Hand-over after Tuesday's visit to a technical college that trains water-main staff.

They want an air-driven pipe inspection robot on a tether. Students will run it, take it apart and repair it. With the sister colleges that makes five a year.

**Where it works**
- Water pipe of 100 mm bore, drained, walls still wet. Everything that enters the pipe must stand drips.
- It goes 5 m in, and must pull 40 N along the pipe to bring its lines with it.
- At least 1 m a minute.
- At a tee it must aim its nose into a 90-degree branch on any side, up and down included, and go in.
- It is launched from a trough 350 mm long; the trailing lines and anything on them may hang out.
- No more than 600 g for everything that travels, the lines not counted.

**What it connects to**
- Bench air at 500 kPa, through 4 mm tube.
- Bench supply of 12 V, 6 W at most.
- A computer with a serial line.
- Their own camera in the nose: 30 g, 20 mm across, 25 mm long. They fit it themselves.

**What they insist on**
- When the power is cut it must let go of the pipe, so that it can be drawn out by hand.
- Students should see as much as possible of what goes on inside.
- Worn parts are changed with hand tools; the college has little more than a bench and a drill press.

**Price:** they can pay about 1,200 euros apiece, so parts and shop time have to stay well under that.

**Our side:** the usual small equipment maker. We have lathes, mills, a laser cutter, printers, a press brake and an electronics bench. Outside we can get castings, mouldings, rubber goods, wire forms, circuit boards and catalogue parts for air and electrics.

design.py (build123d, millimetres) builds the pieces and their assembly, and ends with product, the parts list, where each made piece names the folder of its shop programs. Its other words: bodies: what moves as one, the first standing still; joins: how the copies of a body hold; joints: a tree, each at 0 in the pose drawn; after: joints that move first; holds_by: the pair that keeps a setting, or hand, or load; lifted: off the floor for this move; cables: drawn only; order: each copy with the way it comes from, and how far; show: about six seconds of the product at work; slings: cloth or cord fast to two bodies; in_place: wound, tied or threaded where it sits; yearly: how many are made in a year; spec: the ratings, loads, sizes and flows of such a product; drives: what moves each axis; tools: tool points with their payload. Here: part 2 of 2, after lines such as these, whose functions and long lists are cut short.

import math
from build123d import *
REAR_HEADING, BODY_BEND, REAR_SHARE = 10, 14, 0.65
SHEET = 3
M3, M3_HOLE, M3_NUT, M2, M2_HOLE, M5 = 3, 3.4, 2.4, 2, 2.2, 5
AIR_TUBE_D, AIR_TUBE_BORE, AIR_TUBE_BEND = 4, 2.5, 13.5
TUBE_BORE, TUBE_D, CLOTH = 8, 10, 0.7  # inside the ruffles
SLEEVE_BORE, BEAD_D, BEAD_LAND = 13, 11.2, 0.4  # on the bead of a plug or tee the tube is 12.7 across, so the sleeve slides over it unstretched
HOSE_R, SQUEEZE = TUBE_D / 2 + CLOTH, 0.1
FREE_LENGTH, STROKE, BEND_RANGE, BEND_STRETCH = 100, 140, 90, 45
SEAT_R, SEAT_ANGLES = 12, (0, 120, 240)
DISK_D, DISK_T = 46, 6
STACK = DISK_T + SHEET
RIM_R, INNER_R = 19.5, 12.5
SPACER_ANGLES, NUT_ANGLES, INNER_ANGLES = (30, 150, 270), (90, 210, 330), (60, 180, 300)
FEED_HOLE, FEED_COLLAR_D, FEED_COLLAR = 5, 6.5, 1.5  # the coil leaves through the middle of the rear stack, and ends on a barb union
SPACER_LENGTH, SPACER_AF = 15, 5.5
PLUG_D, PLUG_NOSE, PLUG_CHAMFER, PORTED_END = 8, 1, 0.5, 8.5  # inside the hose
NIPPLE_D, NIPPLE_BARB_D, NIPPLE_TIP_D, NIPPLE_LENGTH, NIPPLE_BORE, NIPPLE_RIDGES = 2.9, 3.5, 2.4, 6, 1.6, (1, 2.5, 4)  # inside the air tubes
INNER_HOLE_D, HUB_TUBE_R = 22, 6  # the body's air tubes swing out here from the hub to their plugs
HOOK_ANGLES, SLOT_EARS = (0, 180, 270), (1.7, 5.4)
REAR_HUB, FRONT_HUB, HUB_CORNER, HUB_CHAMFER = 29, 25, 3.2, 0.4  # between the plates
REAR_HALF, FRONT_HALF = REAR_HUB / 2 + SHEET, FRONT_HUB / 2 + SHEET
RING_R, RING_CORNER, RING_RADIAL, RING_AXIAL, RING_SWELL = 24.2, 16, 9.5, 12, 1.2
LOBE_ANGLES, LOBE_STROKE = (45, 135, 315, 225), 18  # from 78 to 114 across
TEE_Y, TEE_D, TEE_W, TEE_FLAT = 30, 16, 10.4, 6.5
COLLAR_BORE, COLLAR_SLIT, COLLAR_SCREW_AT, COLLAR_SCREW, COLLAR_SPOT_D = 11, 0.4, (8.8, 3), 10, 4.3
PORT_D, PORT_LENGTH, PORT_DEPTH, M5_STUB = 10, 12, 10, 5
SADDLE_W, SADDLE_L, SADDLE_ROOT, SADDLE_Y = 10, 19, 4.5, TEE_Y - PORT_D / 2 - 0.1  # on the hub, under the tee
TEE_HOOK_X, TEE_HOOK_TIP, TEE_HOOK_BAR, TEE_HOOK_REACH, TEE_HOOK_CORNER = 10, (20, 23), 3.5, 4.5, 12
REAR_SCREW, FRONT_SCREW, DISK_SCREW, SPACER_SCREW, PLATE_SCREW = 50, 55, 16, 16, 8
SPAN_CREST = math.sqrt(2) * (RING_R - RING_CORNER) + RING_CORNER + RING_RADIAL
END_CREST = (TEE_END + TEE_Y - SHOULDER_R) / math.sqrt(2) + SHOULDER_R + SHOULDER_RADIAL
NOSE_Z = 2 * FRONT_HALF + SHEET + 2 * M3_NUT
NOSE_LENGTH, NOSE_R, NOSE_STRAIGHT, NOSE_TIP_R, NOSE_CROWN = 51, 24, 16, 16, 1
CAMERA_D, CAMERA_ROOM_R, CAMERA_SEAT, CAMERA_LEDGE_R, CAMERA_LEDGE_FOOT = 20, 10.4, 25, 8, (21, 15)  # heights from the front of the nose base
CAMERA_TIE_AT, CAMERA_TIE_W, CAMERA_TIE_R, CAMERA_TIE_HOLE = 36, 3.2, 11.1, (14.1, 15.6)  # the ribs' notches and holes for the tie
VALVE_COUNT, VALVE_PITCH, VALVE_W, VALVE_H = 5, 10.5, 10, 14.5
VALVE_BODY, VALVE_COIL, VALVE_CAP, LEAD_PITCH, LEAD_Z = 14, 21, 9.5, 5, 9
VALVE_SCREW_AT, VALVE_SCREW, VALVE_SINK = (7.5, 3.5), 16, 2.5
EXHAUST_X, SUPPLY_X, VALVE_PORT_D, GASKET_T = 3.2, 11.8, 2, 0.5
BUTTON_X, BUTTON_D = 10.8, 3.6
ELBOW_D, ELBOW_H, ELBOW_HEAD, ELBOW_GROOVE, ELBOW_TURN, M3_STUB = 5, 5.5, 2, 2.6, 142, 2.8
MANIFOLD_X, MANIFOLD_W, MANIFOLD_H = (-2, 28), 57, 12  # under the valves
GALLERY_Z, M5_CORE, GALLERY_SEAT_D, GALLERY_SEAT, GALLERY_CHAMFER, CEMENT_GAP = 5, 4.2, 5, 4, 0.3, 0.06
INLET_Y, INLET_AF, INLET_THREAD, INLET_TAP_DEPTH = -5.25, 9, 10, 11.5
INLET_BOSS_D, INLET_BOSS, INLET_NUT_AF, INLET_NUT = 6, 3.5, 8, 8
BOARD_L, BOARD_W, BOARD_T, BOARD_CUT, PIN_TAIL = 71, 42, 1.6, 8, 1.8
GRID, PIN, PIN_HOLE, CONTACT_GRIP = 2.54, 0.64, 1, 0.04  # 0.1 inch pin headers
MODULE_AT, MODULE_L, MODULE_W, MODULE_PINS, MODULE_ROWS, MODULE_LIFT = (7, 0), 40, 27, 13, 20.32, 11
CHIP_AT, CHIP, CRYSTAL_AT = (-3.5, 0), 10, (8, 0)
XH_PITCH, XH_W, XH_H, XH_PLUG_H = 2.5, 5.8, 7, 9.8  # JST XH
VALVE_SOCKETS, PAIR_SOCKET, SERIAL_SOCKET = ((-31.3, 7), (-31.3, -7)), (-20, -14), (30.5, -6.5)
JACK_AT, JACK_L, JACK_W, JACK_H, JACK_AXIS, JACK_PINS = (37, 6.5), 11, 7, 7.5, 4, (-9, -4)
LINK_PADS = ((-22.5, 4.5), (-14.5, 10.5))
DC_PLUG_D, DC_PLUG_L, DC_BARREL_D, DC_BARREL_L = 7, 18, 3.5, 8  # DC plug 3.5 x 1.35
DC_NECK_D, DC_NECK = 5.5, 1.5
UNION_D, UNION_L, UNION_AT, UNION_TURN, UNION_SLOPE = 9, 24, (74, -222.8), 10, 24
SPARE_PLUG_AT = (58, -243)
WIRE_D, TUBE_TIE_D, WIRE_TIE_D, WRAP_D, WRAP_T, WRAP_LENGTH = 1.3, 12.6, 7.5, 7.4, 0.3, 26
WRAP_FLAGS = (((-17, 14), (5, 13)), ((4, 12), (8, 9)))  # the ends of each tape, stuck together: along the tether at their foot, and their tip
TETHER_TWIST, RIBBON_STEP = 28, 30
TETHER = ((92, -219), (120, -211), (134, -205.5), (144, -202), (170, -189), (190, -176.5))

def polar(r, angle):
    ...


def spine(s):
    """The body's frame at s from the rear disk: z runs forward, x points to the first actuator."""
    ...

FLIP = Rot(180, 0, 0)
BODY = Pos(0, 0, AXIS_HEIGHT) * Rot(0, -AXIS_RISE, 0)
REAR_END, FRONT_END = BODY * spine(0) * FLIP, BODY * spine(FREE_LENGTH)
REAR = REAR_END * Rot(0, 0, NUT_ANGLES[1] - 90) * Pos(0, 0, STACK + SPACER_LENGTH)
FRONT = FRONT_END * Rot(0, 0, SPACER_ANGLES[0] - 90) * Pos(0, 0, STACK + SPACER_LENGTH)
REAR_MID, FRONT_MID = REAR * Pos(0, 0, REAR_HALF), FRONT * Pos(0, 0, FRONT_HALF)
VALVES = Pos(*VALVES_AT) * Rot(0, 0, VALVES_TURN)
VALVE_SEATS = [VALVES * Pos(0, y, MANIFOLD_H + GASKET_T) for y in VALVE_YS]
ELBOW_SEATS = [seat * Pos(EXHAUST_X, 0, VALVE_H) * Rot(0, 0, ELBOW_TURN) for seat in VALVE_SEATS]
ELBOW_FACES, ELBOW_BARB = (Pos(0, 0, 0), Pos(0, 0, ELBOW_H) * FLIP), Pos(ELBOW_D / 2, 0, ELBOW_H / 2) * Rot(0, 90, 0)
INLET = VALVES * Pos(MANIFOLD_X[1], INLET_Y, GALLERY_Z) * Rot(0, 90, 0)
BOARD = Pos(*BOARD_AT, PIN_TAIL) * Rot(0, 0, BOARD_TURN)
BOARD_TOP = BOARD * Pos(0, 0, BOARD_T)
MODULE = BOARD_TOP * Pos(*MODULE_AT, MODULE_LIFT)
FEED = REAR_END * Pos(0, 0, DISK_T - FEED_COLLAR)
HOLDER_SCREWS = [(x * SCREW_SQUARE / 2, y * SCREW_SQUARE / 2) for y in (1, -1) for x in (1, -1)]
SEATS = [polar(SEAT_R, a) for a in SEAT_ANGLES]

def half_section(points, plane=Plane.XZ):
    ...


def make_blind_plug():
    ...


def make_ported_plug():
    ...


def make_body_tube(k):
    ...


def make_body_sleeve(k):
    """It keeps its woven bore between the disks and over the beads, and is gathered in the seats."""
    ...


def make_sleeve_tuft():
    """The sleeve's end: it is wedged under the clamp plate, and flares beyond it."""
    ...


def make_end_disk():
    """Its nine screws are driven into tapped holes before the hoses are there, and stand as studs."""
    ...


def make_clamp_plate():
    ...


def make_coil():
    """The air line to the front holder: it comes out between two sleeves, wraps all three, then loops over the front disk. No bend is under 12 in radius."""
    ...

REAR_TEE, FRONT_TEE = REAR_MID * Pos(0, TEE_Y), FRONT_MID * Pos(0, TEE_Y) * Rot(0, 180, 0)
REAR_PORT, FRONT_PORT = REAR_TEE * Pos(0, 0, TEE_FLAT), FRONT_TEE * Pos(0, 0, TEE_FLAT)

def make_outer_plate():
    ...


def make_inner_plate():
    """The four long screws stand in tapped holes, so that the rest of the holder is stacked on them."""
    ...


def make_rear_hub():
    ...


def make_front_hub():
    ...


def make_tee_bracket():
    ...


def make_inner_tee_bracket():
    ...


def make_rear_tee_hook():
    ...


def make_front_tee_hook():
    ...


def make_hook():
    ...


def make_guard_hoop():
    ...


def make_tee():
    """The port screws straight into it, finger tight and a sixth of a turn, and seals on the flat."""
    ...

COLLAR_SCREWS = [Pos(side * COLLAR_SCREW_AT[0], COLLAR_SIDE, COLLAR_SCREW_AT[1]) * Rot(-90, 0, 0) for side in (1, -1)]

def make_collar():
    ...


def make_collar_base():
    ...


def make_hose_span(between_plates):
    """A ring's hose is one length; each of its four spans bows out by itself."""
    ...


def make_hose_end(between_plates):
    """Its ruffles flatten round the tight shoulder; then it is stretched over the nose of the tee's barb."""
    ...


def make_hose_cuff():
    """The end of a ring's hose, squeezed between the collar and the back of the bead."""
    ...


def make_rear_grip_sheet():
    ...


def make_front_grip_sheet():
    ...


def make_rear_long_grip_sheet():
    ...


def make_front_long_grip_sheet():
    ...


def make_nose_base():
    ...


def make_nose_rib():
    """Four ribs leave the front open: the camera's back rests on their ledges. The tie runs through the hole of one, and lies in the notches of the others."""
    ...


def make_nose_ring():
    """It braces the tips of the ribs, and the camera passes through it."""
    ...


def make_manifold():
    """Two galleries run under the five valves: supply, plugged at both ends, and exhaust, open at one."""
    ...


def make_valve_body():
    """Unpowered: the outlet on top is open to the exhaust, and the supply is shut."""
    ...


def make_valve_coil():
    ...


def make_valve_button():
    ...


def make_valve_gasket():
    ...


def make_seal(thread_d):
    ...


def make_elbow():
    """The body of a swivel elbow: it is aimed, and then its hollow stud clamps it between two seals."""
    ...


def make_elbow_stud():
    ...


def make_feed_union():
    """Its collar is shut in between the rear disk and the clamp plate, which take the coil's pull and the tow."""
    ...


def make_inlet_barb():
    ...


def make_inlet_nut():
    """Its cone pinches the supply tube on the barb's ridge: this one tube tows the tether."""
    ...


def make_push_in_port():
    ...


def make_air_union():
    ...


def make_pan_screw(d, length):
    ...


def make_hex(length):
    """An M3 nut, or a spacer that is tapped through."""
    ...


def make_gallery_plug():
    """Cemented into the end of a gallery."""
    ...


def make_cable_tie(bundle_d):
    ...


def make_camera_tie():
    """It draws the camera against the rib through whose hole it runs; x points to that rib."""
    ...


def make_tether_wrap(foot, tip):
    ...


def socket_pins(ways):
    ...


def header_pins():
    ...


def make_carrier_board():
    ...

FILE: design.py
def pins(points, low, high, size=PIN):
    with BuildPart() as row:
        with BuildSketch(Plane.XY.offset(low)):
            with Locations(*points):
                Rectangle(size, size)
        extrude(amount=high - low)
    return row.part


def make_module_socket():
    with BuildPart() as socket:
        Box(MODULE_PINS * GRID, 2 * GRID, MODULE_LIFT - GRID, align=(Align.CENTER, Align.CENTER, Align.MIN))
        add(pins(header_pins(), -BOARD_T - PIN_TAIL, 0))
        add(pins(header_pins(), 2.5, MODULE_LIFT, PIN - CONTACT_GRIP), mode=Mode.SUBTRACT)
    return socket.part


def make_module_header():
    with BuildPart() as header:
        Box(MODULE_PINS * GRID, 2 * GRID, GRID, align=(Align.CENTER, Align.CENTER, Align.MAX))
        add(pins(header_pins(), -GRID - 5.5, BOARD_T + 1.2))
        with Locations(*[(x, y, BOARD_T) for x, y in header_pins()]):
            Cone(0.9, 0.5, 0.7, align=(Align.CENTER, Align.CENTER, Align.MIN))
    return header.part


def make_module_board():
    with BuildPart() as board:
        with BuildSketch():
            Rectangle(MODULE_L, MODULE_W)
            with Locations(*[(x, y + side * MODULE_ROWS / 2) for side in (1, -1) for x, y in header_pins()]):
                Circle(PIN_HOLE / 2, mode=Mode.SUBTRACT)
        extrude(amount=BOARD_T)
    return board.part


def make_module_chip():
    with BuildPart() as chip:
        Box(CHIP, CHIP, 1.5, align=(Align.CENTER, Align.CENTER, Align.MIN))
        chamfer(chip.faces().sort_by(Axis.Z)[-1].edges(), 0.3)
    return chip.part


def make_module_metal():
    """The chip's leads, the crystal and the small parts beside them."""
    with BuildPart() as metal:
        with BuildSketch():
            with Locations(CHIP_AT):
                with PolarLocations(CHIP / 2 + 0.6, 4):
                    Rectangle(1.2, CHIP - 2)
            with Locations((-13, 2), (-13, -1.5), (16.5, 5), (17, -4), (3.5, -5.2), (7, -5.2), (8, 5.2)):
                Rectangle(2, 1.3)
        extrude(amount=0.7)
        with BuildSketch():
            with Locations(CRYSTAL_AT):
                SlotOverall(9, 4)
        extrude(amount=2.5)
    return metal.part


def make_xh_socket(ways):
    """JST XH, upright; the two slots key the plug."""
    length = XH_PITCH * (ways + 1)
    with BuildPart() as socket:
        Box(XH_W, length, XH_H, align=(Align.CENTER, Align.CENTER, Align.MIN))
        with Locations((0, 0, 2)):
            Box(XH_W - 1.6, length - 1.6, XH_H, align=(Align.CENTER, Align.CENTER, Align.MIN), mode=Mode.SUBTRACT)
        with Locations(*[(XH_W / 2, y, 3) for _, y in socket_pins(ways)[:: ways - 1]]):
            Box(2, 1.2, XH_H, align=(Align.CENTER, Align.CENTER, Align.MIN), mode=Mode.SUBTRACT)
        add(pins(socket_pins(ways), -BOARD_T - PIN_TAIL, XH_H - 1))
    return socket.part


def make_xh_plug(ways):
    length = XH_PITCH * (ways + 1) - 1.6
    with BuildPart() as plug:
        with Locations((0, 0, 2)):
            Box(XH_W - 1.6, length, XH_PLUG_H - 2, align=(Align.CENTER, Align.CENTER, Align.MIN))
        with Locations((0, 0, XH_PLUG_H)):
            Box(XH_W - 0.6, length + 1.6, 1, align=(Align.CENTER, Align.CENTER, Align.MAX))
        with Locations(*[(XH_W / 2 - 0.8, y, 3.2) for _, y in socket_pins(ways)[:: ways - 1]]):
            Box(1.2, 1, XH_H - 1, align=(Align.CENTER, Align.CENTER, Align.MIN))
        add(pins(socket_pins(ways), 2, XH_H, PIN - CONTACT_GRIP), mode=Mode.SUBTRACT)
    return plug.part


def make_power_jack():
    with BuildPart() as jack:
        Box(JACK_L, JACK_W, JACK_H, align=(Align.MAX, Align.CENTER, Align.MIN))
        fillet(jack.edges().filter_by(Axis.X).group_by(Axis.Z)[-1], 2)
        with Locations(Pos(0, 0, JACK_AXIS) * Rot(0, 90, 0)):
            Hole((DC_BARREL_D - CONTACT_GRIP) / 2, DC_BARREL_L + 0.5)
        add(pins([(x, 0) for x in JACK_PINS], -BOARD_T - PIN_TAIL, 0))
    return jack.part


def make_power_plug():
    r, neck = DC_PLUG_D / 2, DC_NECK_D / 2
    handle = [(neck, 0), (neck, DC_NECK), (r, DC_NECK), (r, DC_PLUG_L * 0.6), (r - 1.2, DC_PLUG_L)]
    with BuildPart() as plug:
        revolve(half_section([(0, -DC_BARREL_L), (DC_BARREL_D / 2, -DC_BARREL_L), (DC_BARREL_D / 2, 0), *handle, (0, DC_PLUG_L)]), Axis.Z)
    return plug.part


# Places of the copies

ENDS = (REAR_END, FRONT_END)
HOLDERS = ((REAR, REAR_HALF), (FRONT, FRONT_HALF))
OVER = Rot(0, 180, 0)
END_SHEETS, SPAN_SHEETS = ([side * Rot(0, 0, a) for side in (Rot(0, 0, 0), OVER)] for a in LOBE_ANGLES[::2])
SPACERS = [end * Rot(0, 0, a) * Pos(RIM_R, 0) for end, angles in zip(ENDS, (NUT_ANGLES, SPACER_ANGLES)) for a in angles]
DISK_NUTS = [end * Rot(0, 0, a) * Pos(r, 0) for end, angles in zip(ENDS, (SPACER_ANGLES, NUT_ANGLES)) for r, row in ((RIM_R, angles), (INNER_R, INNER_ANGLES)) for a in row]
REAR_BARBS, FRONT_BARBS = ([mid * Pos(0, TEE_Y) * Rot(0, 90 * side, 0) * Pos(0, 0, TEE_W / 2) for side in (1, -1)] for mid in (REAR_MID, FRONT_MID))
SCREW_SEATS = [(x, y, SHEET if y > 0 else 0) for x, y in HOLDER_SCREWS]
DC_PLUG = BOARD_TOP * Pos(*JACK_AT, JACK_AXIS) * Rot(0, 90, 0)
FOUR_WAY = [BOARD_TOP * Pos(*at) for at in (*VALVE_SOCKETS, SERIAL_SOCKET)]
TWO_WAY = BOARD_TOP * Pos(*PAIR_SOCKET)
UNION = Pos(*UNION_AT, UNION_L / 2 * math.sin(math.radians(UNION_SLOPE)) + UNION_D / 2 * math.cos(math.radians(UNION_SLOPE))) * Rot(0, 0, UNION_TURN) * Rot(0, 90 + UNION_SLOPE, 0)
SPARE_PLUG = Pos(*SPARE_PLUG_AT, XH_W / 2 - 0.3) * Rot(0, 0, 85) * Rot(0, -90, 0) * Rot(180, 0, 0)
TUBE_TIE = REAR * Pos(-6.5, 3, 2 * REAR_HALF + 23) * Rot(0, -27, 0)
WIRE_TIE = Location(Plane((-67, -190, 7), x_dir=(0, 0, 1), z_dir=(*polar(1, -55), 0)))
TETHER_Z = WRAP_D / 2 + WRAP_T
WRAPS = [Location(Plane(Vector(*a, TETHER_Z) / 2 + Vector(*b, TETHER_Z) / 2, x_dir=(0, 0, -1), z_dir=Vector(b) - Vector(a))) for a, b in (TETHER[0:2], TETHER[3:5])]


def radial(angle):
    """Stands a flat hook up: its x along the robot, its y outward at that angle."""
    return Rot(0, 0, angle - 90) * Rot(0, 90, 0)


def rib_place(angle):
    return FRONT * Pos(0, 0, NOSE_Z + SHEET) * Rot(0, 0, angle) * Rot(90, 0, 0)


def at(place, x=0, y=0, z=0):
    return [round(v, 2) for v in (place * Pos(x, y, z)).position]


def way(place, x=0, y=0, z=1):
    return [round(v, 4) for v in (place * Pos(x, y, z)).position - place.position]


if __name__ == "__main__":
    end_disk, clamp_plate, blind_plug, ported_plug = make_end_disk(), make_clamp_plate(), make_blind_plug(), make_ported_plug()
    inner_plate, outer_plate, bracket, inner_bracket = make_inner_plate(), make_outer_plate(), make_tee_bracket(), make_inner_tee_bracket()
    tee, collar, collar_base, collar_screw, port = make_tee(), make_collar(), make_collar_base(), make_pan_screw(M2, COLLAR_SCREW), make_push_in_port()
    rear_span, rear_end, front_span, front_end = make_hose_span(REAR_HUB), make_hose_end(REAR_HUB), make_hose_span(FRONT_HUB), make_hose_end(FRONT_HUB)
    cuff, guard_hoop, hook = make_hose_cuff(), make_guard_hoop(), make_hook()
    rear_tee_hook, front_tee_hook = make_rear_tee_hook(), make_front_tee_hook()
    rear_sheet, front_sheet, elbow, elbow_stud = make_rear_grip_sheet(), make_front_grip_sheet(), make_elbow(), make_elbow_stud()
    rear_long_sheet, front_long_sheet = make_rear_long_grip_sheet(), make_front_long_grip_sheet()
    nut, spacer, gallery_plug, nose_rib = make_hex(M3_NUT), make_hex(SPACER_LENGTH), make_gallery_plug(), make_nose_rib()
    disk_screw, spacer_screw, plate_screw, rear_screw, front_screw = (make_pan_screw(M3, n) for n in (DISK_SCREW, SPACER_SCREW, PLATE_SCREW, REAR_SCREW, FRONT_SCREW))
    valve_body, valve_coil, valve_button, valve_gasket = make_valve_body(), make_valve_coil(), make_valve_button(), make_valve_gasket()
    valve_screw, module_socket, module_header = make_pan_screw(1.6, VALVE_SCREW), make_module_socket(), make_module_header()
    socket_4, plug_4, tuft = make_xh_socket(4), make_xh_plug(4), make_sleeve_tuft()
    small_seal, large_seal = make_seal(M3), make_seal(M5)

    assembly = Compound(children=[
        *[end * end_disk for end in ENDS],  # End disk
        *[end * Pos(0, 0, DISK_T) * clamp_plate for end in ENDS],  # Clamp plate
        *[REAR_END * Pos(x, -y) * ported_plug for x, y in SEATS],  # Ported plug
        *[FRONT_END * Pos(x, y) * blind_plug for x, y in SEATS],  # Blind plug
        BODY * make_body_tube(0),  # Body tube A-1
        BODY * make_body_tube(1),  # Body tube B-1
        BODY * make_body_tube(2),  # Body tube C-1
        BODY * make_body_sleeve(0),  # Body sleeve A-1
        BODY * make_body_sleeve(1),  # Body sleeve B-1
        BODY * make_body_sleeve(2),  # Body sleeve C-1
        *[end * Pos(x, side * y) * tuft for end, side in zip(ENDS, (-1, 1)) for x, y in SEATS],  # Sleeve tuft
        BODY * make_coil(),  # Coiled tube-1
        FEED * make_feed_union(),  # Feed union-1
        *[place * elbow for place in ELBOW_SEATS],  # Elbow
        *[place * elbow_stud for place in ELBOW_SEATS],  # Elbow stud
        *[place * face * small_seal for face in ELBOW_FACES for place in ELBOW_SEATS],  # Small seal
        *[place * large_seal for place in (REAR_PORT, FRONT_PORT, INLET)],  # Large seal
        *[place * FLIP * disk_screw for place in DISK_NUTS],  # Disk screw
        *[place * Pos(0, 0, STACK) * nut for place in DISK_NUTS],  # Disk nut
        *[place * FLIP * spacer_screw for place in SPACERS],  # Spacer screw
        *[place * Pos(0, 0, STACK) * spacer for place in SPACERS],  # Spacer
        *[place * Pos(0, 0, STACK + SPACER_LENGTH + SHEET) * plate_screw for place in SPACERS],  # Plate screw
        *[holder * inner_plate for holder, half in HOLDERS],  # Inner plate
        *[holder * Pos(0, 0, 2 * half - SHEET) * outer_plate for holder, half in HOLDERS],  # Outer plate
        REAR_MID * make_rear_hub(),  # Rear hub-1
        FRONT_MID * make_front_hub(),  # Front hub-1
        *[holder * Pos(0, 0, -SHEET) * inner_bracket for holder, half in HOLDERS],  # Inner tee bracket
        *[holder * Pos(0, 0, 2 * half) * bracket for holder, half in HOLDERS],  # Tee bracket
        *[place * tee for place in (REAR_TEE, FRONT_TEE)],  # Tee
        *[place * port for place in (REAR_PORT, FRONT_PORT)],  # Push-in port
        *[place * collar for place in REAR_BARBS + FRONT_BARBS],  # Collar
        *[place * Rot(0, 0, 180) * collar_base for place in REAR_BARBS + FRONT_BARBS],  # Collar base
        *[place * seat * collar_screw for place in REAR_BARBS + FRONT_BARBS for seat in COLLAR_SCREWS],  # Collar screw
        *[place * cuff for place in REAR_BARBS],  # Rear sleeve cuff
        *[place * cuff for place in FRONT_BARBS],  # Front sleeve cuff
        *[place * rear_end for place in (REAR_MID, REAR_MID * OVER)],  # Rear sleeve end
        *[place * rear_span for place in (REAR_MID, REAR_MID * OVER)],  # Rear sleeve span
        *[place * front_end for place in (FRONT_MID, FRONT_MID * OVER)],  # Front sleeve end
        *[place * front_span for place in (FRONT_MID, FRONT_MID * OVER)],  # Front sleeve span
        *[REAR_MID * place * rear_sheet for place in SPAN_SHEETS],  # Rear grip sheet
        *[FRONT_MID * place * front_sheet for place in SPAN_SHEETS],  # Front grip sheet
        *[REAR_MID * place * rear_long_sheet for place in END_SHEETS],  # Rear long grip sheet
        *[FRONT_MID * place * front_long_sheet for place in END_SHEETS],  # Front long grip sheet
        *[REAR_MID * radial(a) * guard_hoop for a in HOOK_ANGLES],  # Guard hoop
        *[FRONT_MID * radial(a) * hook for a in HOOK_ANGLES],  # Hook
        *[REAR_MID * Pos(side * TEE_HOOK_X, 0) * radial(90) * rear_tee_hook for side in (1, -1)],  # Rear tee hook
        *[FRONT_MID * Pos(side * TEE_HOOK_X, 0) * radial(90) * front_tee_hook for side in (1, -1)],  # Front tee hook
        *[REAR * Pos(x, y, -z) * FLIP * rear_screw for x, y, z in SCREW_SEATS],  # Rear holder screw
        *[FRONT * Pos(x, y, -z) * FLIP * front_screw for x, y, z in SCREW_SEATS],  # Front holder screw
        *[holder * Pos(x, y, 2 * half + z) * nut for holder, half in HOLDERS for x, y, z in SCREW_SEATS],  # Holder nut
        *[holder * Pos(x, y, 2 * half + z + M3_NUT) * nut for (holder, half), seats in zip(HOLDERS, (SCREW_SEATS, SCREW_SEATS[2:])) for x, y, z in seats],  # Lock nut
        *[FRONT * Pos(x, y, z) * nut for z in (NOSE_Z - M3_NUT, NOSE_Z + SHEET) for x, y in HOLDER_SCREWS],  # Nose nut
        FRONT * Pos(0, 0, NOSE_Z) * make_nose_base(),  # Nose base-1
        *[rib_place(a) * nose_rib for a in (0, 90, 180, 270)],  # Nose rib
        FRONT * Pos(0, 0, NOSE_Z + NOSE_LENGTH - NOSE_CROWN) * make_nose_ring(),  # Nose ring-1
        VALVES * make_manifold(),  # Manifold-1
        *[VALVES * Pos(x, side * MANIFOLD_W / 2, GALLERY_Z) * Rot(-90 * side, 0, 0) * gallery_plug for x, side in ((SUPPLY_X, 1), (EXHAUST_X, 1), (SUPPLY_X, -1))],  # Gallery plug
        INLET * make_inlet_barb(),  # Inlet barb-1
        INLET * Pos(0, 0, SHEET + 0.5) * make_inlet_nut(),  # Inlet nut-1
        *[seat * valve_body for seat in VALVE_SEATS],  # Valve body
        *[seat * valve_coil for seat in VALVE_SEATS],  # Valve coil
        *[seat * Pos(BUTTON_X, 0, VALVE_H - 2) * valve_button for seat in VALVE_SEATS],  # Valve button
        *[seat * valve_gasket for seat in VALVE_SEATS],  # Valve gasket
        *[seat * Pos(VALVE_SCREW_AT[0], side * VALVE_SCREW_AT[1], VALVE_H - VALVE_SINK) * valve_screw for seat in VALVE_SEATS for side in (1, -1)],  # Valve screw
        BOARD * make_carrier_board(),  # Carrier board-1
        *[MODULE * Pos(0, side * MODULE_ROWS / 2, -MODULE_LIFT) * module_socket for side in (1, -1)],  # Module socket
        *[MODULE * Pos(0, side * MODULE_ROWS / 2) * module_header for side in (1, -1)],  # Module header
        MODULE * make_module_board(),  # Module board-1
        MODULE * Pos(*CHIP_AT, BOARD_T) * make_module_chip(),  # Module chip-1
        MODULE * Pos(0, 0, BOARD_T) * make_module_metal(),  # Module small parts-1
        *[place * socket_4 for place in FOUR_WAY],  # Four-way socket
        *[place * plug_4 for place in FOUR_WAY],  # Four-way plug
        TWO_WAY * make_xh_socket(2),  # Two-way socket-1
        TWO_WAY * make_xh_plug(2),  # Two-way plug-1
        BOARD_TOP * Pos(*JACK_AT) * make_power_jack(),  # Power jack-1
        DC_PLUG * make_power_plug(),  # Power plug-1
        UNION * make_air_union(),  # Air union-1
        SPARE_PLUG * make_xh_plug(3),  # Spare plug-1
        TUBE_TIE * Rot(0, 0, 200) * make_cable_tie(TUBE_TIE_D),  # Tube tie-1
        WIRE_TIE * Rot(0, 0, 60) * make_cable_tie(WIRE_TIE_D),  # Wire tie-1
        FRONT * Pos(0, 0, NOSE_Z + SHEET + CAMERA_TIE_AT) * make_camera_tie(),  # Camera tie-1
        WRAPS[0] * make_tether_wrap(*WRAP_FLAGS[0]),  # Tether wrap-1
        WRAPS[1] * make_tether_wrap(*WRAP_FLAGS[1]),  # Second tether wrap-1
    ])


def made(folder, material, finish, **more):
    return {"folder": folder, "material": material, "finish": finish, **more}


def bought(name, material, finish, grams, **more):
    return {"bought": name, "material": material, "finish": finish, "grams": grams, **more}


def thread(male, d, pitch, start, end):
    return {"male": male, "d": d, "pitch": pitch, "from": start, "to": end}


def copies(name, first, last):
    return [f"{name}-{k}" for k in range(first, last + 1)]


ACETAL, ALUMINIUM, WHITE, CLEAR = "acetal (POM)", "aluminium 6061-T6", "#eceee8 plastic", "clear"
BLACK_CLOTH, BLUE_CLOTH = "#1b1c1f fabric", "#16307e fabric"
HOSE = f"pneumatic actuator: expanding hose, silicone tube 8 x 10 of 55 Shore A in a ruffled nylon sleeve of {SLEEVE_BORE} bore"
VALVE = "3/2 solenoid valve, normally closed, 10 mm, 12 V 1 W, 0.7 MPa"
ELBOW, INLET_FITTING = "swivel barb elbow M3, three ridges, for 4 x 2.5 tube", f"barb fitting M5 x {INLET_THREAD} with union nut, for 4 x 2.5 tube"
CONTROLLER = "H8/3664 microcontroller module with 5 V regulator and serial driver"
M3_MALE, M5_MALE = thread(True, 3, 0.5, [0, 0, 0], [0, 0, -M3_STUB]), thread(True, 5, 0.8, [0, 0, 0], [0, 0, -M5_STUB])

PIECES = {
    "End disk": made("end_disk", ACETAL, WHITE),
    "Clamp plate": made("clamp_plate", "acrylic", CLEAR),
    "Ported plug": made("ported_plug", ALUMINIUM, "aluminium"),
    "Blind plug": made("blind_plug", ALUMINIUM, "aluminium"),
    "Inner plate": made("inner_plate", ACETAL, WHITE),
    "Outer plate": made("outer_plate", ACETAL, WHITE),
    "Rear hub": made("rear_hub", "acrylic", CLEAR),
    "Front hub": made("front_hub", "acrylic", CLEAR),
    "Tee bracket": made("tee_bracket", ACETAL, WHITE),
    "Inner tee bracket": made("inner_tee_bracket", ACETAL, WHITE),
    "Tee": made("tee", ACETAL, "black plastic"),
    "Collar": made("collar", ACETAL, WHITE),
    "Collar base": made("collar_base", ACETAL, WHITE),
    "Guard hoop": made("guard_hoop", ACETAL, WHITE),
    "Hook": made("hook", ACETAL, WHITE),
    "Rear tee hook": made("rear_tee_hook", ACETAL, WHITE),
    "Front tee hook": made("front_tee_hook", ACETAL, WHITE),
    **{f"{kind} grip sheet": made(f"{kind.lower().replace(' ', '_')}_grip_sheet", "silicone", CLEAR) for kind in ("Rear", "Front", "Rear long", "Front long")},
    "Nose base": made("nose_base", "acrylic", CLEAR),
    "Nose rib": made("nose_rib", "acrylic", CLEAR),
    "Nose ring": made("nose_ring", "acrylic", CLEAR),
    "Manifold": made("manifold", "acrylic", CLEAR),
    "Gallery plug": made("gallery_plug", "acrylic", CLEAR),
    "Carrier board": made("carrier_board", "FR4", "#a8692f plastic"),
    **{f"Body tube {k}": bought(f"{HOSE}, straight", "silicone", "#e6e6e0 rubber", 4.5, tube=TUBE_D) for k in "ABC"},
    **{f"Body sleeve {k}": bought(f"{HOSE}, straight", "fabric", BLACK_CLOTH, 7.5) for k in "ABC"},
    "Sleeve tuft": bought(f"{HOSE}, straight", "fabric", BLACK_CLOTH, 0.4),
    **{f"{end} sleeve {part}": bought(f"{HOSE}, {end.lower()} ring", "silicone", cloth, grams, tube=TUBE_D)
       for end, cloth in (("Rear", BLACK_CLOTH), ("Front", BLUE_CLOTH)) for part, grams in (("end", 4.8), ("span", 4.9), ("cuff", 0.3))},
    "Coiled tube": bought("coiled polyurethane air tube 4 x 2.5", "TPU", "#3a3e48 plastic", 10, tube=AIR_TUBE_D),
    "Feed union": bought("straight barb union, three ridges, for 4 x 2.5 tube", "brass", "nickel", 0.8),
    "Elbow": bought(ELBOW, "brass", "nickel", 0.6),
    "Elbow stud": bought(ELBOW, "brass", "nickel", 0.7, threads=[M3_MALE]),
    "Inlet barb": bought(INLET_FITTING, "brass", "nickel", 4, threads=[thread(True, M5, 0.8, [0, 0, 0], [0, 0, -INLET_THREAD]), thread(True, INLET_BOSS_D, 0.5, [0, 0, SHEET], [0, 0, SHEET + INLET_BOSS])]),
    "Inlet nut": bought(INLET_FITTING, "brass", "nickel", 2.3, threads=[thread(False, INLET_BOSS_D, 0.5, [0, 0, 0], [0, 0, INLET_BOSS + 1])]),
    "Push-in port": bought("push-in fitting M5 for 4 mm tube", "PBT", "black plastic", 3.3, threads=[M5_MALE]),
    **{f"{size} seal": bought(f"sealing ring for an M{d} fitting", "rubber NBR", "black rubber", 0.02) for size, d in (("Small", 3), ("Large", 5))},
    "Spacer": bought("hexagon spacer M3 x 15, tapped through", "brass", "nickel", 2.6, threads=[thread(False, 3, 0.5, [0, 0, 0], [0, 0, SPACER_LENGTH])]),
    **{name: {"bought": f"ISO7045 M3x{n}", "finish": "stainless steel"} for name, n in (("Disk screw", DISK_SCREW), ("Spacer screw", SPACER_SCREW), ("Plate screw", PLATE_SCREW))},
    "Collar screw": {"bought": f"ISO7045 M2x{COLLAR_SCREW}", "finish": "stainless steel"},
    **{f"{end} holder screw": bought(f"JIS B 1111 pan head screw M3 x {n}", "stainless steel 304", "stainless steel", n / 16, threads=[thread(True, 3, 0.5, [0, 0, 0], [0, 0, -n])])
       for end, n in (("Rear", REAR_SCREW), ("Front", FRONT_SCREW))},
    **{name: {"bought": "ISO4032 M3", "finish": "stainless steel"} for name in ("Disk nut", "Holder nut", "Lock nut", "Nose nut")},
    "Valve screw": {"bought": f"ISO7045 M1.6x{VALVE_SCREW}", "finish": "stainless steel"},
    "Valve body": bought(VALVE, "PBT", "#dcd9dc plastic", 4, threads=[thread(False, 3, 0.5, [EXHAUST_X, 0, VALVE_H], [EXHAUST_X, 0, VALVE_H - 4])]),
    "Valve coil": bought(VALVE, "PBT", "#202226 plastic", 11),
    "Valve button": bought(VALVE, "PBT", "#d9546c plastic", 0.1),
    "Valve gasket": bought(VALVE, "rubber NBR", "black rubber", 0.1),
    "Module socket": bought("pin socket 2 x 13, 2.54 mm", "PBT", "black plastic", 2),
    "Module header": bought(CONTROLLER, "brass", "tin", 1.5),
    "Module board": bought(CONTROLLER, "FR4", "#1f7d52 plastic", 5),
    "Module chip": bought(CONTROLLER, "epoxy", "#303236 plastic", 0.4),
    "Module small parts": bought(CONTROLLER, "brass", "tin", 0.8),
    "Four-way socket": bought("JST B4B-XH-A socket", "PA6", WHITE, 0.5),
    "Four-way plug": bought("JST XHP-4 plug", "PA6", WHITE, 0.5),
    "Two-way socket": bought("JST B2B-XH-A socket", "PA6", WHITE, 0.3),
    "Two-way plug": bought("JST XHP-2 plug", "PA6", WHITE, 0.3),
    "Power jack": bought("DC jack 3.5 x 1.35, 2 A", "PBT", "black plastic", 1),
    "Power plug": bought("DC plug 3.5 x 1.35, 12 V", "PVC", "black plastic", 2.5),
    "Air union": bought("push-in union for 4 mm tube", "PBT", "black plastic", 3),
    "Spare plug": bought("JST XHP-3 plug", "PA6", WHITE, 0.4),
    "Tube tie": bought("cable tie 3 x 100, natural", "PA6", WHITE, 0.3),
    "Wire tie": bought("cable tie 3 x 100, blue", "PA6", "#1d3f94 plastic", 0.2),
    "Camera tie": bought("cable tie 3 x 100, natural", "PA6", WHITE, 0.3),
    **{name: bought("clear adhesive tape, wound on", "PP", CLEAR, 0.2) for name in ("Tether wrap", "Second tether wrap")},
}

# A holder's four lobes: the hose between two hooks, and the grip sheet over it
LOBE_KINDS = [(*kind, n) for kind in (("end", "long grip sheet", END_CREST), ("span", "grip sheet", SPAN_CREST)) for n in (1, 2)]
LOBES = [(end, mid, k + 1, LOBE_ANGLES[k], crest, f"{end} sleeve {part}-{n}", f"{end} {sheet}-{n}")
         for end, mid in (("Rear", REAR_MID), ("Front", FRONT_MID)) for k, (part, sheet, crest, n) in enumerate(LOBE_KINDS)]
BODY_HOSES = [f"Body {part} {k}-1" for k in "ABC" for part in ("tube", "sleeve")]
PIVOT = BODY * spine(0) * Pos(0, 0, FREE_LENGTH / 2)
LEVEL = BODY * Rot(0, 0, REAR_HEADING - BODY_BEND)

FRONT_COPIES = [
    "End disk-2", "Clamp plate-2", *copies("Blind plug", 1, 3), *copies("Disk screw", 7, 12), *copies("Disk nut", 7, 12), *copies("Spacer screw", 4, 6),
    *copies("Spacer", 4, 6), *copies("Plate screw", 4, 6), "Inner plate-2", "Outer plate-2", "Front hub-1", *copies("Lock nut", 5, 6),
    "Inner tee bracket-2", "Tee bracket-2", "Tee-2", "Push-in port-2", "Large seal-2", *copies("Collar", 3, 4), *copies("Collar base", 3, 4), *copies("Collar screw", 5, 8),
    *copies("Front sleeve cuff", 1, 2), *copies("Hook", 1, 3), *copies("Front tee hook", 1, 2),
    *copies("Front holder screw", 1, 4), *copies("Holder nut", 5, 8), *copies("Nose nut", 1, 8), "Nose base-1", *copies("Nose rib", 1, 4), "Nose ring-1", "Camera tie-1", *copies("Sleeve tuft", 4, 6)]


def holder_joins(end, n, hook):
    return [
        *[[hose, f"Tee-{n}", "press"] for part in ("cuff", "end") for hose in copies(f"{end} sleeve {part}", 1, 2)],
        *[[f"{half}-{2 * n - 2 + k}", f"{end} sleeve cuff-{k}", "clamp"] for k in (1, 2) for half in ("Collar", "Collar base")],
        *[[h, f"{plate} plate-{n}", "snap"] for h in copies(hook, 1, 3) for plate in ("Inner", "Outer")],
        *[[h, f"{b}-{n}", "snap"] for h in copies(f"{end} tee hook", 1, 2) for b in ("Inner tee bracket", "Tee bracket")],
    ]


def cable(d, finish, start, points, end, body="rear holder"):
    """A smooth run through points; it leaves along the z of start, passes a Location along its z, and arrives against the z of end."""
    places = ([start] if start else []) + [*points] + ([end * FLIP] if end else [])
    spots = [p.position if isinstance(p, Location) else Vector(p) for p in places]
    legs = [b - a for a, b in zip(spots, spots[1:])]
    smooth = [legs[0], *(a / a.dot(a) + b / b.dot(b) for a, b in zip(legs, legs[1:])), legs[-1]]
    ways = [Vector(way(p)) if isinstance(p, Location) else w for p, w in zip(places, smooth)]
    return {"d": d, "finish": finish, "through": [[body, [round(v, 2) for v in p], [round(v, 3) for v in w.normalized()]] for p, w in zip(spots, ways)]}


def air_tube(valve, run, end):
    barb = ELBOW_SEATS[valve] * ELBOW_BARB
    return cable(AIR_TUBE_D, AIR_TUBE, barb * Pos(0, 0, 1), [barb * Pos(0, 0, NIPPLE_LENGTH), *run], end)


def through_hub(angle, r):
    """From the tie, through the middle of the rear holder."""
    return [at(TUBE_TIE, *polar(min(r, 4.1), angle)), at(REAR, *polar(r, angle), 2 * REAR_HALF), at(REAR, *polar(r, angle), REAR_HALF)]


def body_tube(valve, run, seat):
    """Beyond the hub it swings out to its plug in two equal arcs."""
    tip, jog = PORTED_END + NIPPLE_LENGTH - STACK - SPACER_LENGTH, SEAT_R - HUB_TUBE_R
    slope, plane = math.acos(1 - jog / 2 / AIR_TUBE_BEND), REAR * Rot(0, 0, seat)
    swing = [plane * Pos(SEAT_R - k * jog / 2, 0, tip + k * AIR_TUBE_BEND * math.sin(slope)) * Rot(0, 180 - (2 - k) * math.degrees(slope), 0) for k in (2, 1)]
    return air_tube(valve, [*run, *through_hub(seat, HUB_TUBE_R), *swing], plane * Pos(SEAT_R, 0, tip))


def in_tie(k, z=0):
    """The k-th place in the tied bundle of valve leads."""
    return at(WIRE_TIE, *polar(0.68 * math.sqrt(k + 0.3), 137.5 * k), z)


def valve_lead(k):
    """Lead k of ten, red and black in turn; the leads of two valves are too long, and lie in a hank."""
    socket, pin = (FOUR_WAY[0], FOUR_WAY[1], TWO_WAY)[k // 4], socket_pins(4 if k < 8 else 2)[k % 4]
    start = VALVE_SEATS[k // 2] * Pos(VALVE_BODY + VALVE_COIL + VALVE_CAP, LEAD_PITCH * (0.5 - k % 2), LEAD_Z) * Rot(0, 90, 0)
    end, side, lift = socket * Pos(*pin, XH_PLUG_H), 4.5 - k, WIRE_D * (k % 2)
    run = [(-95 + side * 0.9 - max(side, 0) * 0.6, -151 + side * 2.2, 16 - lift), (-80 + side * 0.8, -168 + side * 0.6, 11 - lift), in_tie(k)]
    if k in (2, 3, 6, 7):
        n = (2, 3, 6, 7).index(k)
        grow = 1.4 * n
        run += [(-62 - grow, -205, 4), (-58 - grow, -216 - grow, 3), (-52, -218 - grow, 3), (-52 + grow, -210 - grow, 4), (-58, -200, 7), in_tie(10 + n),
                (-76 - grow, -180, 6), (-82 - grow, -168 + grow, 4), (-77, -163 + grow, 3), (-73 + grow, -169 + grow, 4), (-71, -181, 5), in_tie(14 + n)]
    run += [(-54 + side * 0.4, -202 + side * 0.6, 6 + lift), (-36, -213 + side * 0.7, 5 + lift)]
    if k >= 8:
        run.append((-25, -210 + side * 1.2, 8))
    return cable(WIRE_D, ("#c5302c rubber", "black rubber")[k % 2], start, [*run, at(end, -14, -pin[1] * 0.3 - 2 * (k < 4) * 3, 1.5), at(end, -5, 0, 5)], end)


def tether_wire(k):
    """Wire k of the ribbon that winds round the air hose."""
    line = Wire.make_polygon([(x, y, TETHER_Z) for x, y in TETHER], close=False)
    spots = []
    for s in range(3, int(line.length), TETHER_TWIST // 4):
        place = Location(Plane(line @ (s / line.length), x_dir=(0, 0, 1), z_dir=line % (s / line.length)))
        spots.append(at(place, *polar((AIR_TUBE_D + WIRE_D) / 2 + 0.1, 100 - RIBBON_STEP * k - 360 * (s - 3) / TETHER_TWIST)))
    return spots


def serial_wire(k, colour):
    start = FOUR_WAY[2] * Pos(*socket_pins(4)[k], XH_PLUG_H)
    run = [at(start, 2.5, -3, 3.5), (59 - k * 0.6, -228.5 - k, 9), (69, -230 - k * 1.2, 3 + k), (81, -227.5 - k * 0.4, 4 + k * 1.3)]
    return cable(WIRE_D, colour, start, run + tether_wire(k), None)


def spare_wire(k, colour):
    start = SPARE_PLUG * Pos(*socket_pins(3)[k], XH_PLUG_H)
    run = [(63 + k, -229 - k * 0.8, 3), (72, -229.5 + k * 0.3, 8.5 + k * 0.6), (81, -225 + k * 1.2, 12.5)]
    return cable(WIRE_D, colour, start, run + tether_wire(4 + k), None)

def power_wire(k, colour):
    loop = [(85 - k, -219, 14 - k), (88.5 - k * 1.4, -230, 9), (86 - k * 1.2, -242 + k, 2), (80, -245.5 + k * 1.4, 1), (73 + k * 1.4, -238, 7), (72 + k * 1.4, -226, 16), (82, -217 - k, 17)]
    return cable(WIRE_D, colour, DC_PLUG * Pos(0, 0.7 - k * 1.4, DC_PLUG_L), loop + tether_wire(7 + k), None)


AIR_TUBE, AIR_BAR, TOW = "#c9ddd6 plastic", 5, 44

# Air, 500 kPa from the bench regulator: tether hose, union, supply tube, manifold; then one 4 x 2.5 tube from each valve.
#   Valves 1, 4 and 5 fill the three body actuators, valve 2 the front ring through the coil, valve 3 the rear ring.
# Tow: the robot drags valves and tether by its air lines, with 44 N at most, at which a holder slips. The shortest polyurethane tube may get all of that, so each barb has three ridges that stretch
#   its bore by 40%, and holds 65 N (3 MPa on 54 mm2, friction 0.4) against those 44 and 5 N of thrust. Plugs and union bear on the clamp plate, and the rear tee lies in its saddle.
#   Supply tube and tether hose are nylon 12, and give 3 mm; the wires beside them have 10 mm of slack, so the board's plugs drag only the board
# 12 V, 0.5 A from the bench supply: white and black tether wires, power plug, carrier board. It feeds the five coils (83 mA each) and the module.
# 5 V, 40 mA from the module's regulator: the microcontroller, which switches Q1 to Q5; each coil has its red and black pair and a flyback diode.
# Serial line: four tether wires to the module. Three more end in a spare plug. The robot has no sensor or brake coil.
# Stop: the bench supply's switch. Unpowered, every valve shuts its supply and vents its actuator.
CABLES = [
    body_tube(0, [(-153, -79, 32.5), (-157.5, -63, 35), (-153, -47, 35), (-142, -33.5, 37.5)], 120),
    air_tube(1, [(-158, -84, 33), (-163, -65, 34), (-158.5, -46, 36), (-146, -31.5, 39.5), *through_hub(0, 0)], FEED * Pos(0, 0, FEED_COLLAR + NIPPLE_LENGTH)),
    air_tube(2, [(-164, -94, 31), (-168, -72, 27), (-163, -49, 21), (-148, -30, 15), (-128, -17.5, 13)], REAR_PORT * Pos(0, 0, PORT_LENGTH)),
    body_tube(3, [(-169, -100, 32), (-172, -77, 33), (-166.5, -50, 35), (-151, -29.5, 39.5)], 0),
    body_tube(4, [(-171, -111, 34), (-167, -90, 38), (-160, -66, 41), (-152, -45, 43), (-143, -32.5, 44)], 240),
    cable(AIR_TUBE_D, AIR_TUBE, INLET * Pos(0, 0, SHEET + INLET_BOSS + 1), [INLET * Pos(0, 0, SHEET + INLET_NUT + 1), (-114, -146, 5), (-101, -161, 9), (-79, -175, 17), (-58, -189, 16), (-36.5, -209, 11), (-17, -223, 7),
                                                               (7, -228.5, 14), (32, -229, 20), (49, -227, 19.5)], UNION * FLIP * Pos(0, 0, UNION_L / 2)),
    cable(AIR_TUBE_D, "black rubber", UNION * Pos(0, 0, UNION_L / 2), [(x, y, TETHER_Z) for x, y in ((109, -214.1), *TETHER[1:])], None),
    *[valve_lead(k) for k in range(2 * VALVE_COUNT)],
    *[serial_wire(k, f"{colour} rubber") for k, colour in enumerate(("#c5302c", "#e0762e", "#e2cf55", "#3f9a62"))],
    *[spare_wire(k, f"{colour} rubber") for k, colour in enumerate(("#2a4fa0", "#5d4490", "#9a9ca2"))],
    *[power_wire(k, f"{colour} rubber") for k, colour in enumerate(("#e8e8e8", "#1c1c1e"))],
    cable(1, "#3f9a62 rubber", BOARD_TOP * Pos(*LINK_PADS[0]), [at(BOARD_TOP * Pos(*LINK_PADS[0]) * Pos((Vector(LINK_PADS[1]) - Vector(LINK_PADS[0])) / 2), z=4.5)], BOARD_TOP * Pos(*LINK_PADS[1])),
    cable(0.7, "copper", None, [at(FRONT_MID, x, TEE_Y + y, z) for x, y, z in ((-4.5, 6.8, -5), (-4, 8.5, 0), (-2, 6, 6), (2, 2.5, 9.5), (6, 0.5, 12.6), (17, -2, 13))], None, "front holder"),
]


def put(names, place=None, direction=(0, 0, 1), travel=30):
    step = {"put": [names] if isinstance(names, str) else names}
    return {**step, "from": way(place, *direction), "travel": travel} if place else step


def threaded(*names):
    return {"put": list(names), "in_place": "threaded"}


IN, OUT = (0, 0, -1), (0, 0, 1)


def disk_group(n, end):
    return {"group": f"disk {n}", "steps": [put(f"End disk-{n}"), put(copies("Disk screw", 6 * n - 5, 6 * n), end, IN), put(copies("Spacer screw", 3 * n - 2, 3 * n), end, IN)]}


def disk_steps(n, end, plugs):
    """Nuts and spacers are all turned from outside, to 0.1 N m, with a locking varnish that acrylic bears."""
    return [put(plugs, end), put(f"Clamp plate-{n}", end), put(copies("Disk nut", 6 * n - 5, 6 * n), end), put(copies("Spacer", 3 * n - 2, 3 * n), end)]


def holder_steps(end, n, holder, hook, lock_nuts):
    """The inner plate is screwed to the spacers, and the holder is stacked on its four long screws. The soft ring is eased over the hub first, until the tee drops into the saddle.
    Each grip sheet is threaded on its screw by one end, lies open while hub and ring go on, and is then bonded to its crest, laid over and threaded on by the other."""
    tee, outward, inward = (REAR_TEE, FRONT_TEE)[n - 1], (0, 1, 0), (0, -1, 0)
    hose = [[f"{end} sleeve {part}-{k}" for part in ("cuff", "end", "span")] for k in (1, 2)]
    ease = way(holder, 0, TEE_Y - TEE_D / 2 - SADDLE_Y - SQUEEZE, 0)
    return [
        {"group": f"{end} ring", "steps": [
            put(f"Tee-{n}"), put(f"Large seal-{n}", tee), put(f"Push-in port-{n}", tee), threaded(*hose[0]), threaded(*hose[1]),
            put(copies("Collar base", 2 * n - 1, 2 * n), holder, inward, 10), put(copies("Collar", 2 * n - 1, 2 * n), holder, outward),
            put(copies("Collar screw", 4 * n - 3, 4 * n), holder, outward),
            {"put": [f"{end} hub-1"], "path": [ease, way(holder, 0, 0, 40)], "aside": {span: ease for span in copies(f"{end} sleeve span", 1, 2)}}]},
        {"group": f"{end} plate", "steps": [put(f"Inner plate-{n}"), put(f"Inner tee bracket-{n}", holder, IN), put(copies(f"{end} holder screw", 1, 4), holder, IN, 60)]},
        put(f"@{end} plate", holder), put(copies("Plate screw", 3 * n - 2, 3 * n), holder, OUT, 60),
        threaded(*copies(f"{end} grip sheet", 1, 2), *copies(f"{end} long grip sheet", 1, 2)), put(f"@{end} ring", holder, OUT, 70),
        put(f"Outer plate-{n}", holder), put(f"Tee bracket-{n}", holder), put(copies("Holder nut", 4 * n - 3, 4 * n), holder), put(lock_nuts, holder),
        *[put(f"{hook}-{k + 1}", holder, (*polar(1, a), 0)) for k, a in enumerate(HOOK_ANGLES)],
        put(copies(f"{end} tee hook", 1, 2), holder, outward),
    ]


def grip(end, stroke):
    """All four lobes of a ring."""
    return {f"{end} grip {k + 1}": stroke for k in range(len(LOBE_ANGLES))}


def air_flow(start, end, bore=NIPPLE_BORE):
    return {"of": "air", "bar": AIR_BAR, "in": start, "out": end, "bore": bore}


product = {
    "name": "Pneumatic inchworm pipe inspection robot",
    "yearly": 5,
    "pieces": PIECES,
    "bodies": {
        "rear holder": ["End disk-1"],
        "coil": ["Coiled tube-1"],
        "hoses": BODY_HOSES,
        "front holder": FRONT_COPIES,
        **{f"{end.lower()} lobe {k}": [hose, sheet] for end, mid, k, angle, crest, hose, sheet in LOBES},
    },
    "joins": [
        *[[f"Body tube {k}-1", f"{plug} plug-{n + 1}", "press"] for n, k in enumerate("ABC") for plug in ("Ported", "Blind")],
        # Sleeve and tube are wedged between a plug's bead and the two seats that the disk screws draw together
        *[[f"Body sleeve {k}-1", disk, "press"] for k in "ABC" for disk in copies("End disk", 1, 2)],
        ["Coiled tube-1", "Feed union-1", "press"],
        ["Coiled tube-1", "Push-in port-2", "press"],  # held by the port's collet
        *[[plug, "Manifold-1", "glue"] for plug in copies("Gallery plug", 1, 3)],
        *holder_joins("Rear", 1, "Guard hoop"), *holder_joins("Front", 2, "Hook"),
        *[[sheet, hose, "glue"] for *_, hose, sheet in LOBES],
        *[[rib, part, "glue"] for rib in copies("Nose rib", 1, 4) for part in ("Nose base-1", "Nose ring-1")],
        *[[part, "Carrier board-1", "solder"] for part in (*copies("Module socket", 1, 2), *copies("Four-way socket", 1, 3), "Two-way socket-1", "Power jack-1")],
        # Plugs are held by their spring contacts, and come out by hand
        *[[f"Module header-{k}", f"Module socket-{k}", "press"] for k in (1, 2)],
        *[[f"Four-way plug-{k}", f"Four-way socket-{k}", "press"] for k in (1, 2, 3)],
        ["Two-way plug-1", "Two-way socket-1", "press"], ["Power plug-1", "Power jack-1", "press"],
    ],
    # The soft body stretches and bends along its whole length; its sleeves, unfolded to 240 mm, are its stop. One full hose bends it, and lengthens it by 45 mm.
    "joints": [
        {"name": "bend sideways", "type": "hinge", "on": "rear holder", "moves": "coil", "at": at(PIVOT), "axis": way(LEVEL), "range": [BODY_BEND - BEND_RANGE, BODY_BEND + BEND_RANGE], "after": {"extend": BEND_STRETCH}},
        {"name": "bend up", "type": "hinge", "on": "coil", "moves": "hoses", "at": at(PIVOT), "axis": way(LEVEL, 0, -1, 0), "range": [-BEND_RANGE, BEND_RANGE], "after": {"extend": BEND_STRETCH}},
        {"name": "extend", "type": "slide", "on": "hoses", "moves": "front holder", "at": at(FRONT_END), "axis": way(FRONT_END), "range": [0, STROKE], "holds_by": "load"},
        *[{"name": f"{end.lower()} grip {k}", "type": "slide", "on": f"{end.lower()} holder", "moves": f"{end.lower()} lobe {k}", "at": at(mid, *polar(crest, angle)),
           "axis": way(mid, *polar(1, angle), 0), "range": [0, LOBE_STROKE], "holds_by": "load", "lifted": True} for end, mid, k, angle, crest, hose, sheet in LOBES],
    ],
    "slings": [
        *[[part, "rear holder", "front holder"] for part in (*BODY_HOSES, "Coiled tube-1")],
        *[[part, f"{end.lower()} holder", f"{end.lower()} lobe {k}"] for end, mid, k, angle, crest, hose, sheet in LOBES for part in (hose, sheet)],
    ],
    # Five valves, five axes. Air swells a tube against its sleeve, of 13 bore, so a hose gives 66 N at 5 bar, 12 mm off the axis: three extend the body with 199 N, one or two bend it with 0.8 N m.
    # The three tubes (85 mm2, shear modulus 0.8 MPa) take 160 N at the full stroke, which is reached at 4 bar; at 5 bar each unfolded sleeve bears 13 N. They leave 40 N of push up to 139 mm, and, vented, pull with 40 N or more down to 24 mm.
    # The air presses a plug's bead into its cone in the clamp plate with 49 N; a vented hose draws it against the edge of the disk's seat. Either way it pinches the hose.
    # Level and lengthened by 45 mm, the body carries the front holder and a camera with 0.35 N m at the rear disk. At the full stroke little pressure is left to bend it, and the pipe carries the front holder.
    # A grip sheet (12 mm2, shear modulus 0.35 MPa) stretches by 30% to the wall of a 100 pipe and by 47% at the full stroke: 3 N and 4.2 N an end, 0.5 MPa in its neck, which stays thicker than the 0.38 gap of its clamp.
    # So it takes 6 N of a lobe's 40, and four lobes of 34 N hold 44 N on a wet wall. A lobe's 11 N of that hold pass through the bond into the sleeve, at 0.23 MPa, and from the hose into the face plates.
    # Vented, a holder skids on its hooks at every roll angle, and the sheets stay 0.4 or more off the wall.
    "drives": [
        {"joint": "bend sideways", "by": ["Sleeve tuft-2", "Body sleeve B-1"], "with": "bend up", "rated": 0.6, "peak": 0.8, "speed": 90},
        {"joint": "bend up", "by": ["Sleeve tuft-1", "Body sleeve A-1"], "with": "bend sideways", "rated": 0.6, "peak": 0.8, "speed": 90},
        {"joint": "extend", "by": ["Body sleeve C-1", "Sleeve tuft-6"], "rated": 40, "peak": 199, "speed": 100},
        *[{"joint": f"{end.lower()} grip 1", "by": [f"{end} sleeve cuff-1", f"{end} sleeve end-1"], "rated": 34, "peak": 40, "speed": 40} for end in ("Rear", "Front")],
    ],
    "tools": [{"on": "Nose rib-1", "at": at(FRONT, 0, 0, NOSE_Z + SHEET + CAMERA_SEAT), "payload_kg": 0.03}],
    "cables": CABLES,
    "order": [
        disk_group(1, REAR_END), disk_group(2, FRONT_END), put("@disk 1"), put("@disk 2", FRONT_END),
        *[threaded(f"Body tube {k}-1", f"Body sleeve {k}-1", f"Sleeve tuft-{n + 1}", f"Sleeve tuft-{n + 4}") for n, k in enumerate("ABC")],
        *disk_steps(2, FRONT_END, copies("Blind plug", 1, 3)), *holder_steps("Front", 2, FRONT, "Hook", copies("Lock nut", 5, 6)),
        # The tee hooks spread into the nose base's place as they snap on, so the nose follows them; its four outer nuts free it again
        *[put(names, FRONT) for names in (copies("Nose nut", 1, 4), "Nose base-1", copies("Nose nut", 5, 8), copies("Nose rib", 1, 4), "Nose ring-1")],
        {"put": ["Coiled tube-1"], "in_place": "wound"}, put("Feed union-1", FEED),
        *disk_steps(1, REAR_END, copies("Ported plug", 1, 3)), *holder_steps("Rear", 1, REAR, "Guard hoop", copies("Lock nut", 1, 4)),
        {"group": "valve unit", "steps": [
            put("Manifold-1"), put(copies("Gallery plug", 1, 2), VALVES, (0, 1, 0)), put("Gallery plug-3", VALVES, (0, -1, 0)), put("Large seal-3", INLET), put("Inlet barb-1", INLET), put("Inlet nut-1", INLET),
            *[put([f"Valve {part}-{k}" for part in ("body", "coil", "button", "gasket")], VALVES) for k in range(1, VALVE_COUNT + 1)],
            put(copies("Valve screw", 1, 2 * VALVE_COUNT), VALVES), put(copies("Small seal", 1, VALVE_COUNT), VALVES), put(copies("Elbow", 1, VALVE_COUNT), VALVES),
            put(copies("Small seal", VALVE_COUNT + 1, 2 * VALVE_COUNT), VALVES), put(copies("Elbow stud", 1, VALVE_COUNT), VALVES)]},
        put("@valve unit", VALVES),
        {"group": "controller", "steps": [
            put("Carrier board-1"), put([*copies("Module socket", 1, 2), *copies("Four-way socket", 1, 3), "Two-way socket-1", "Power jack-1"], BOARD),
            put(["Module board-1", *copies("Module header", 1, 2), "Module chip-1", "Module small parts-1"], BOARD),
            put([*copies("Four-way plug", 1, 3), "Two-way plug-1"], BOARD), put("Power plug-1", DC_PLUG)]},
        put("@controller", BOARD), put(["Air union-1", "Spare plug-1"], BOARD),
        {"put": ["Tube tie-1", "Wire tie-1", "Camera tie-1", "Tether wrap-1", "Second tether wrap-1"], "in_place": "tied"},
    ],
    "show": [
        {"move": grip("rear", LOBE_STROKE), "seconds": 0.5},
        {"move": {"extend": BEND_STRETCH, "bend sideways": 70}, "seconds": 0.8},
        {"move": {"bend sideways": BODY_BEND, "bend up": 55}, "seconds": 0.8},
        {"move": {"bend up": 0}, "seconds": 0.6},
        {"move": {"extend": STROKE}, "seconds": 1},
        {"move": grip("front", LOBE_STROKE), "seconds": 0.5},
        {"move": grip("rear", 0), "seconds": 0.5},
        {"move": {"extend": 0}, "seconds": 1.4},
        {"move": {**grip("front", 0), "bend sideways": 0}, "seconds": 0.5},
    ],
    "spec": {
        "grams": 490,
        "volts": 12, "watts": 6,
        "loads": [*[{"in": part, "bar": AIR_BAR} for part in ("Manifold-1", "Tee-1", "Tee-2")], {"on": "Inner plate-2", "newtons": TOW, "way": way(FRONT)},
                  *[{"on": part, "newtons": TOW, "way": way(REAR)} for part in ("Ported plug-1", "Feed union-1")], {"on": "Tee-1", "newtons": 23, "way": way(REAR, 0, -1, 0)}],
        "flows": [
            *[air_flow(at(INLET, z=SHEET), at(seat, SUPPLY_X, 0, -1)) for seat in (VALVE_SEATS[0], VALVE_SEATS[-1])],
            air_flow(at(ELBOW_SEATS[0]), at(VALVES, EXHAUST_X, 1 - MANIFOLD_W / 2, GALLERY_Z)),
            air_flow(at(REAR_END, SEAT_R, 0, PORTED_END), at(BODY * spine(FREE_LENGTH / 2), SEAT_R)),
            air_flow(at(REAR_PORT, z=1), at(REAR_MID, 0, -RING_R)),
            air_flow(at(FEED, z=1), at(FRONT_MID, 0, -RING_R)),
        ],
    },
}
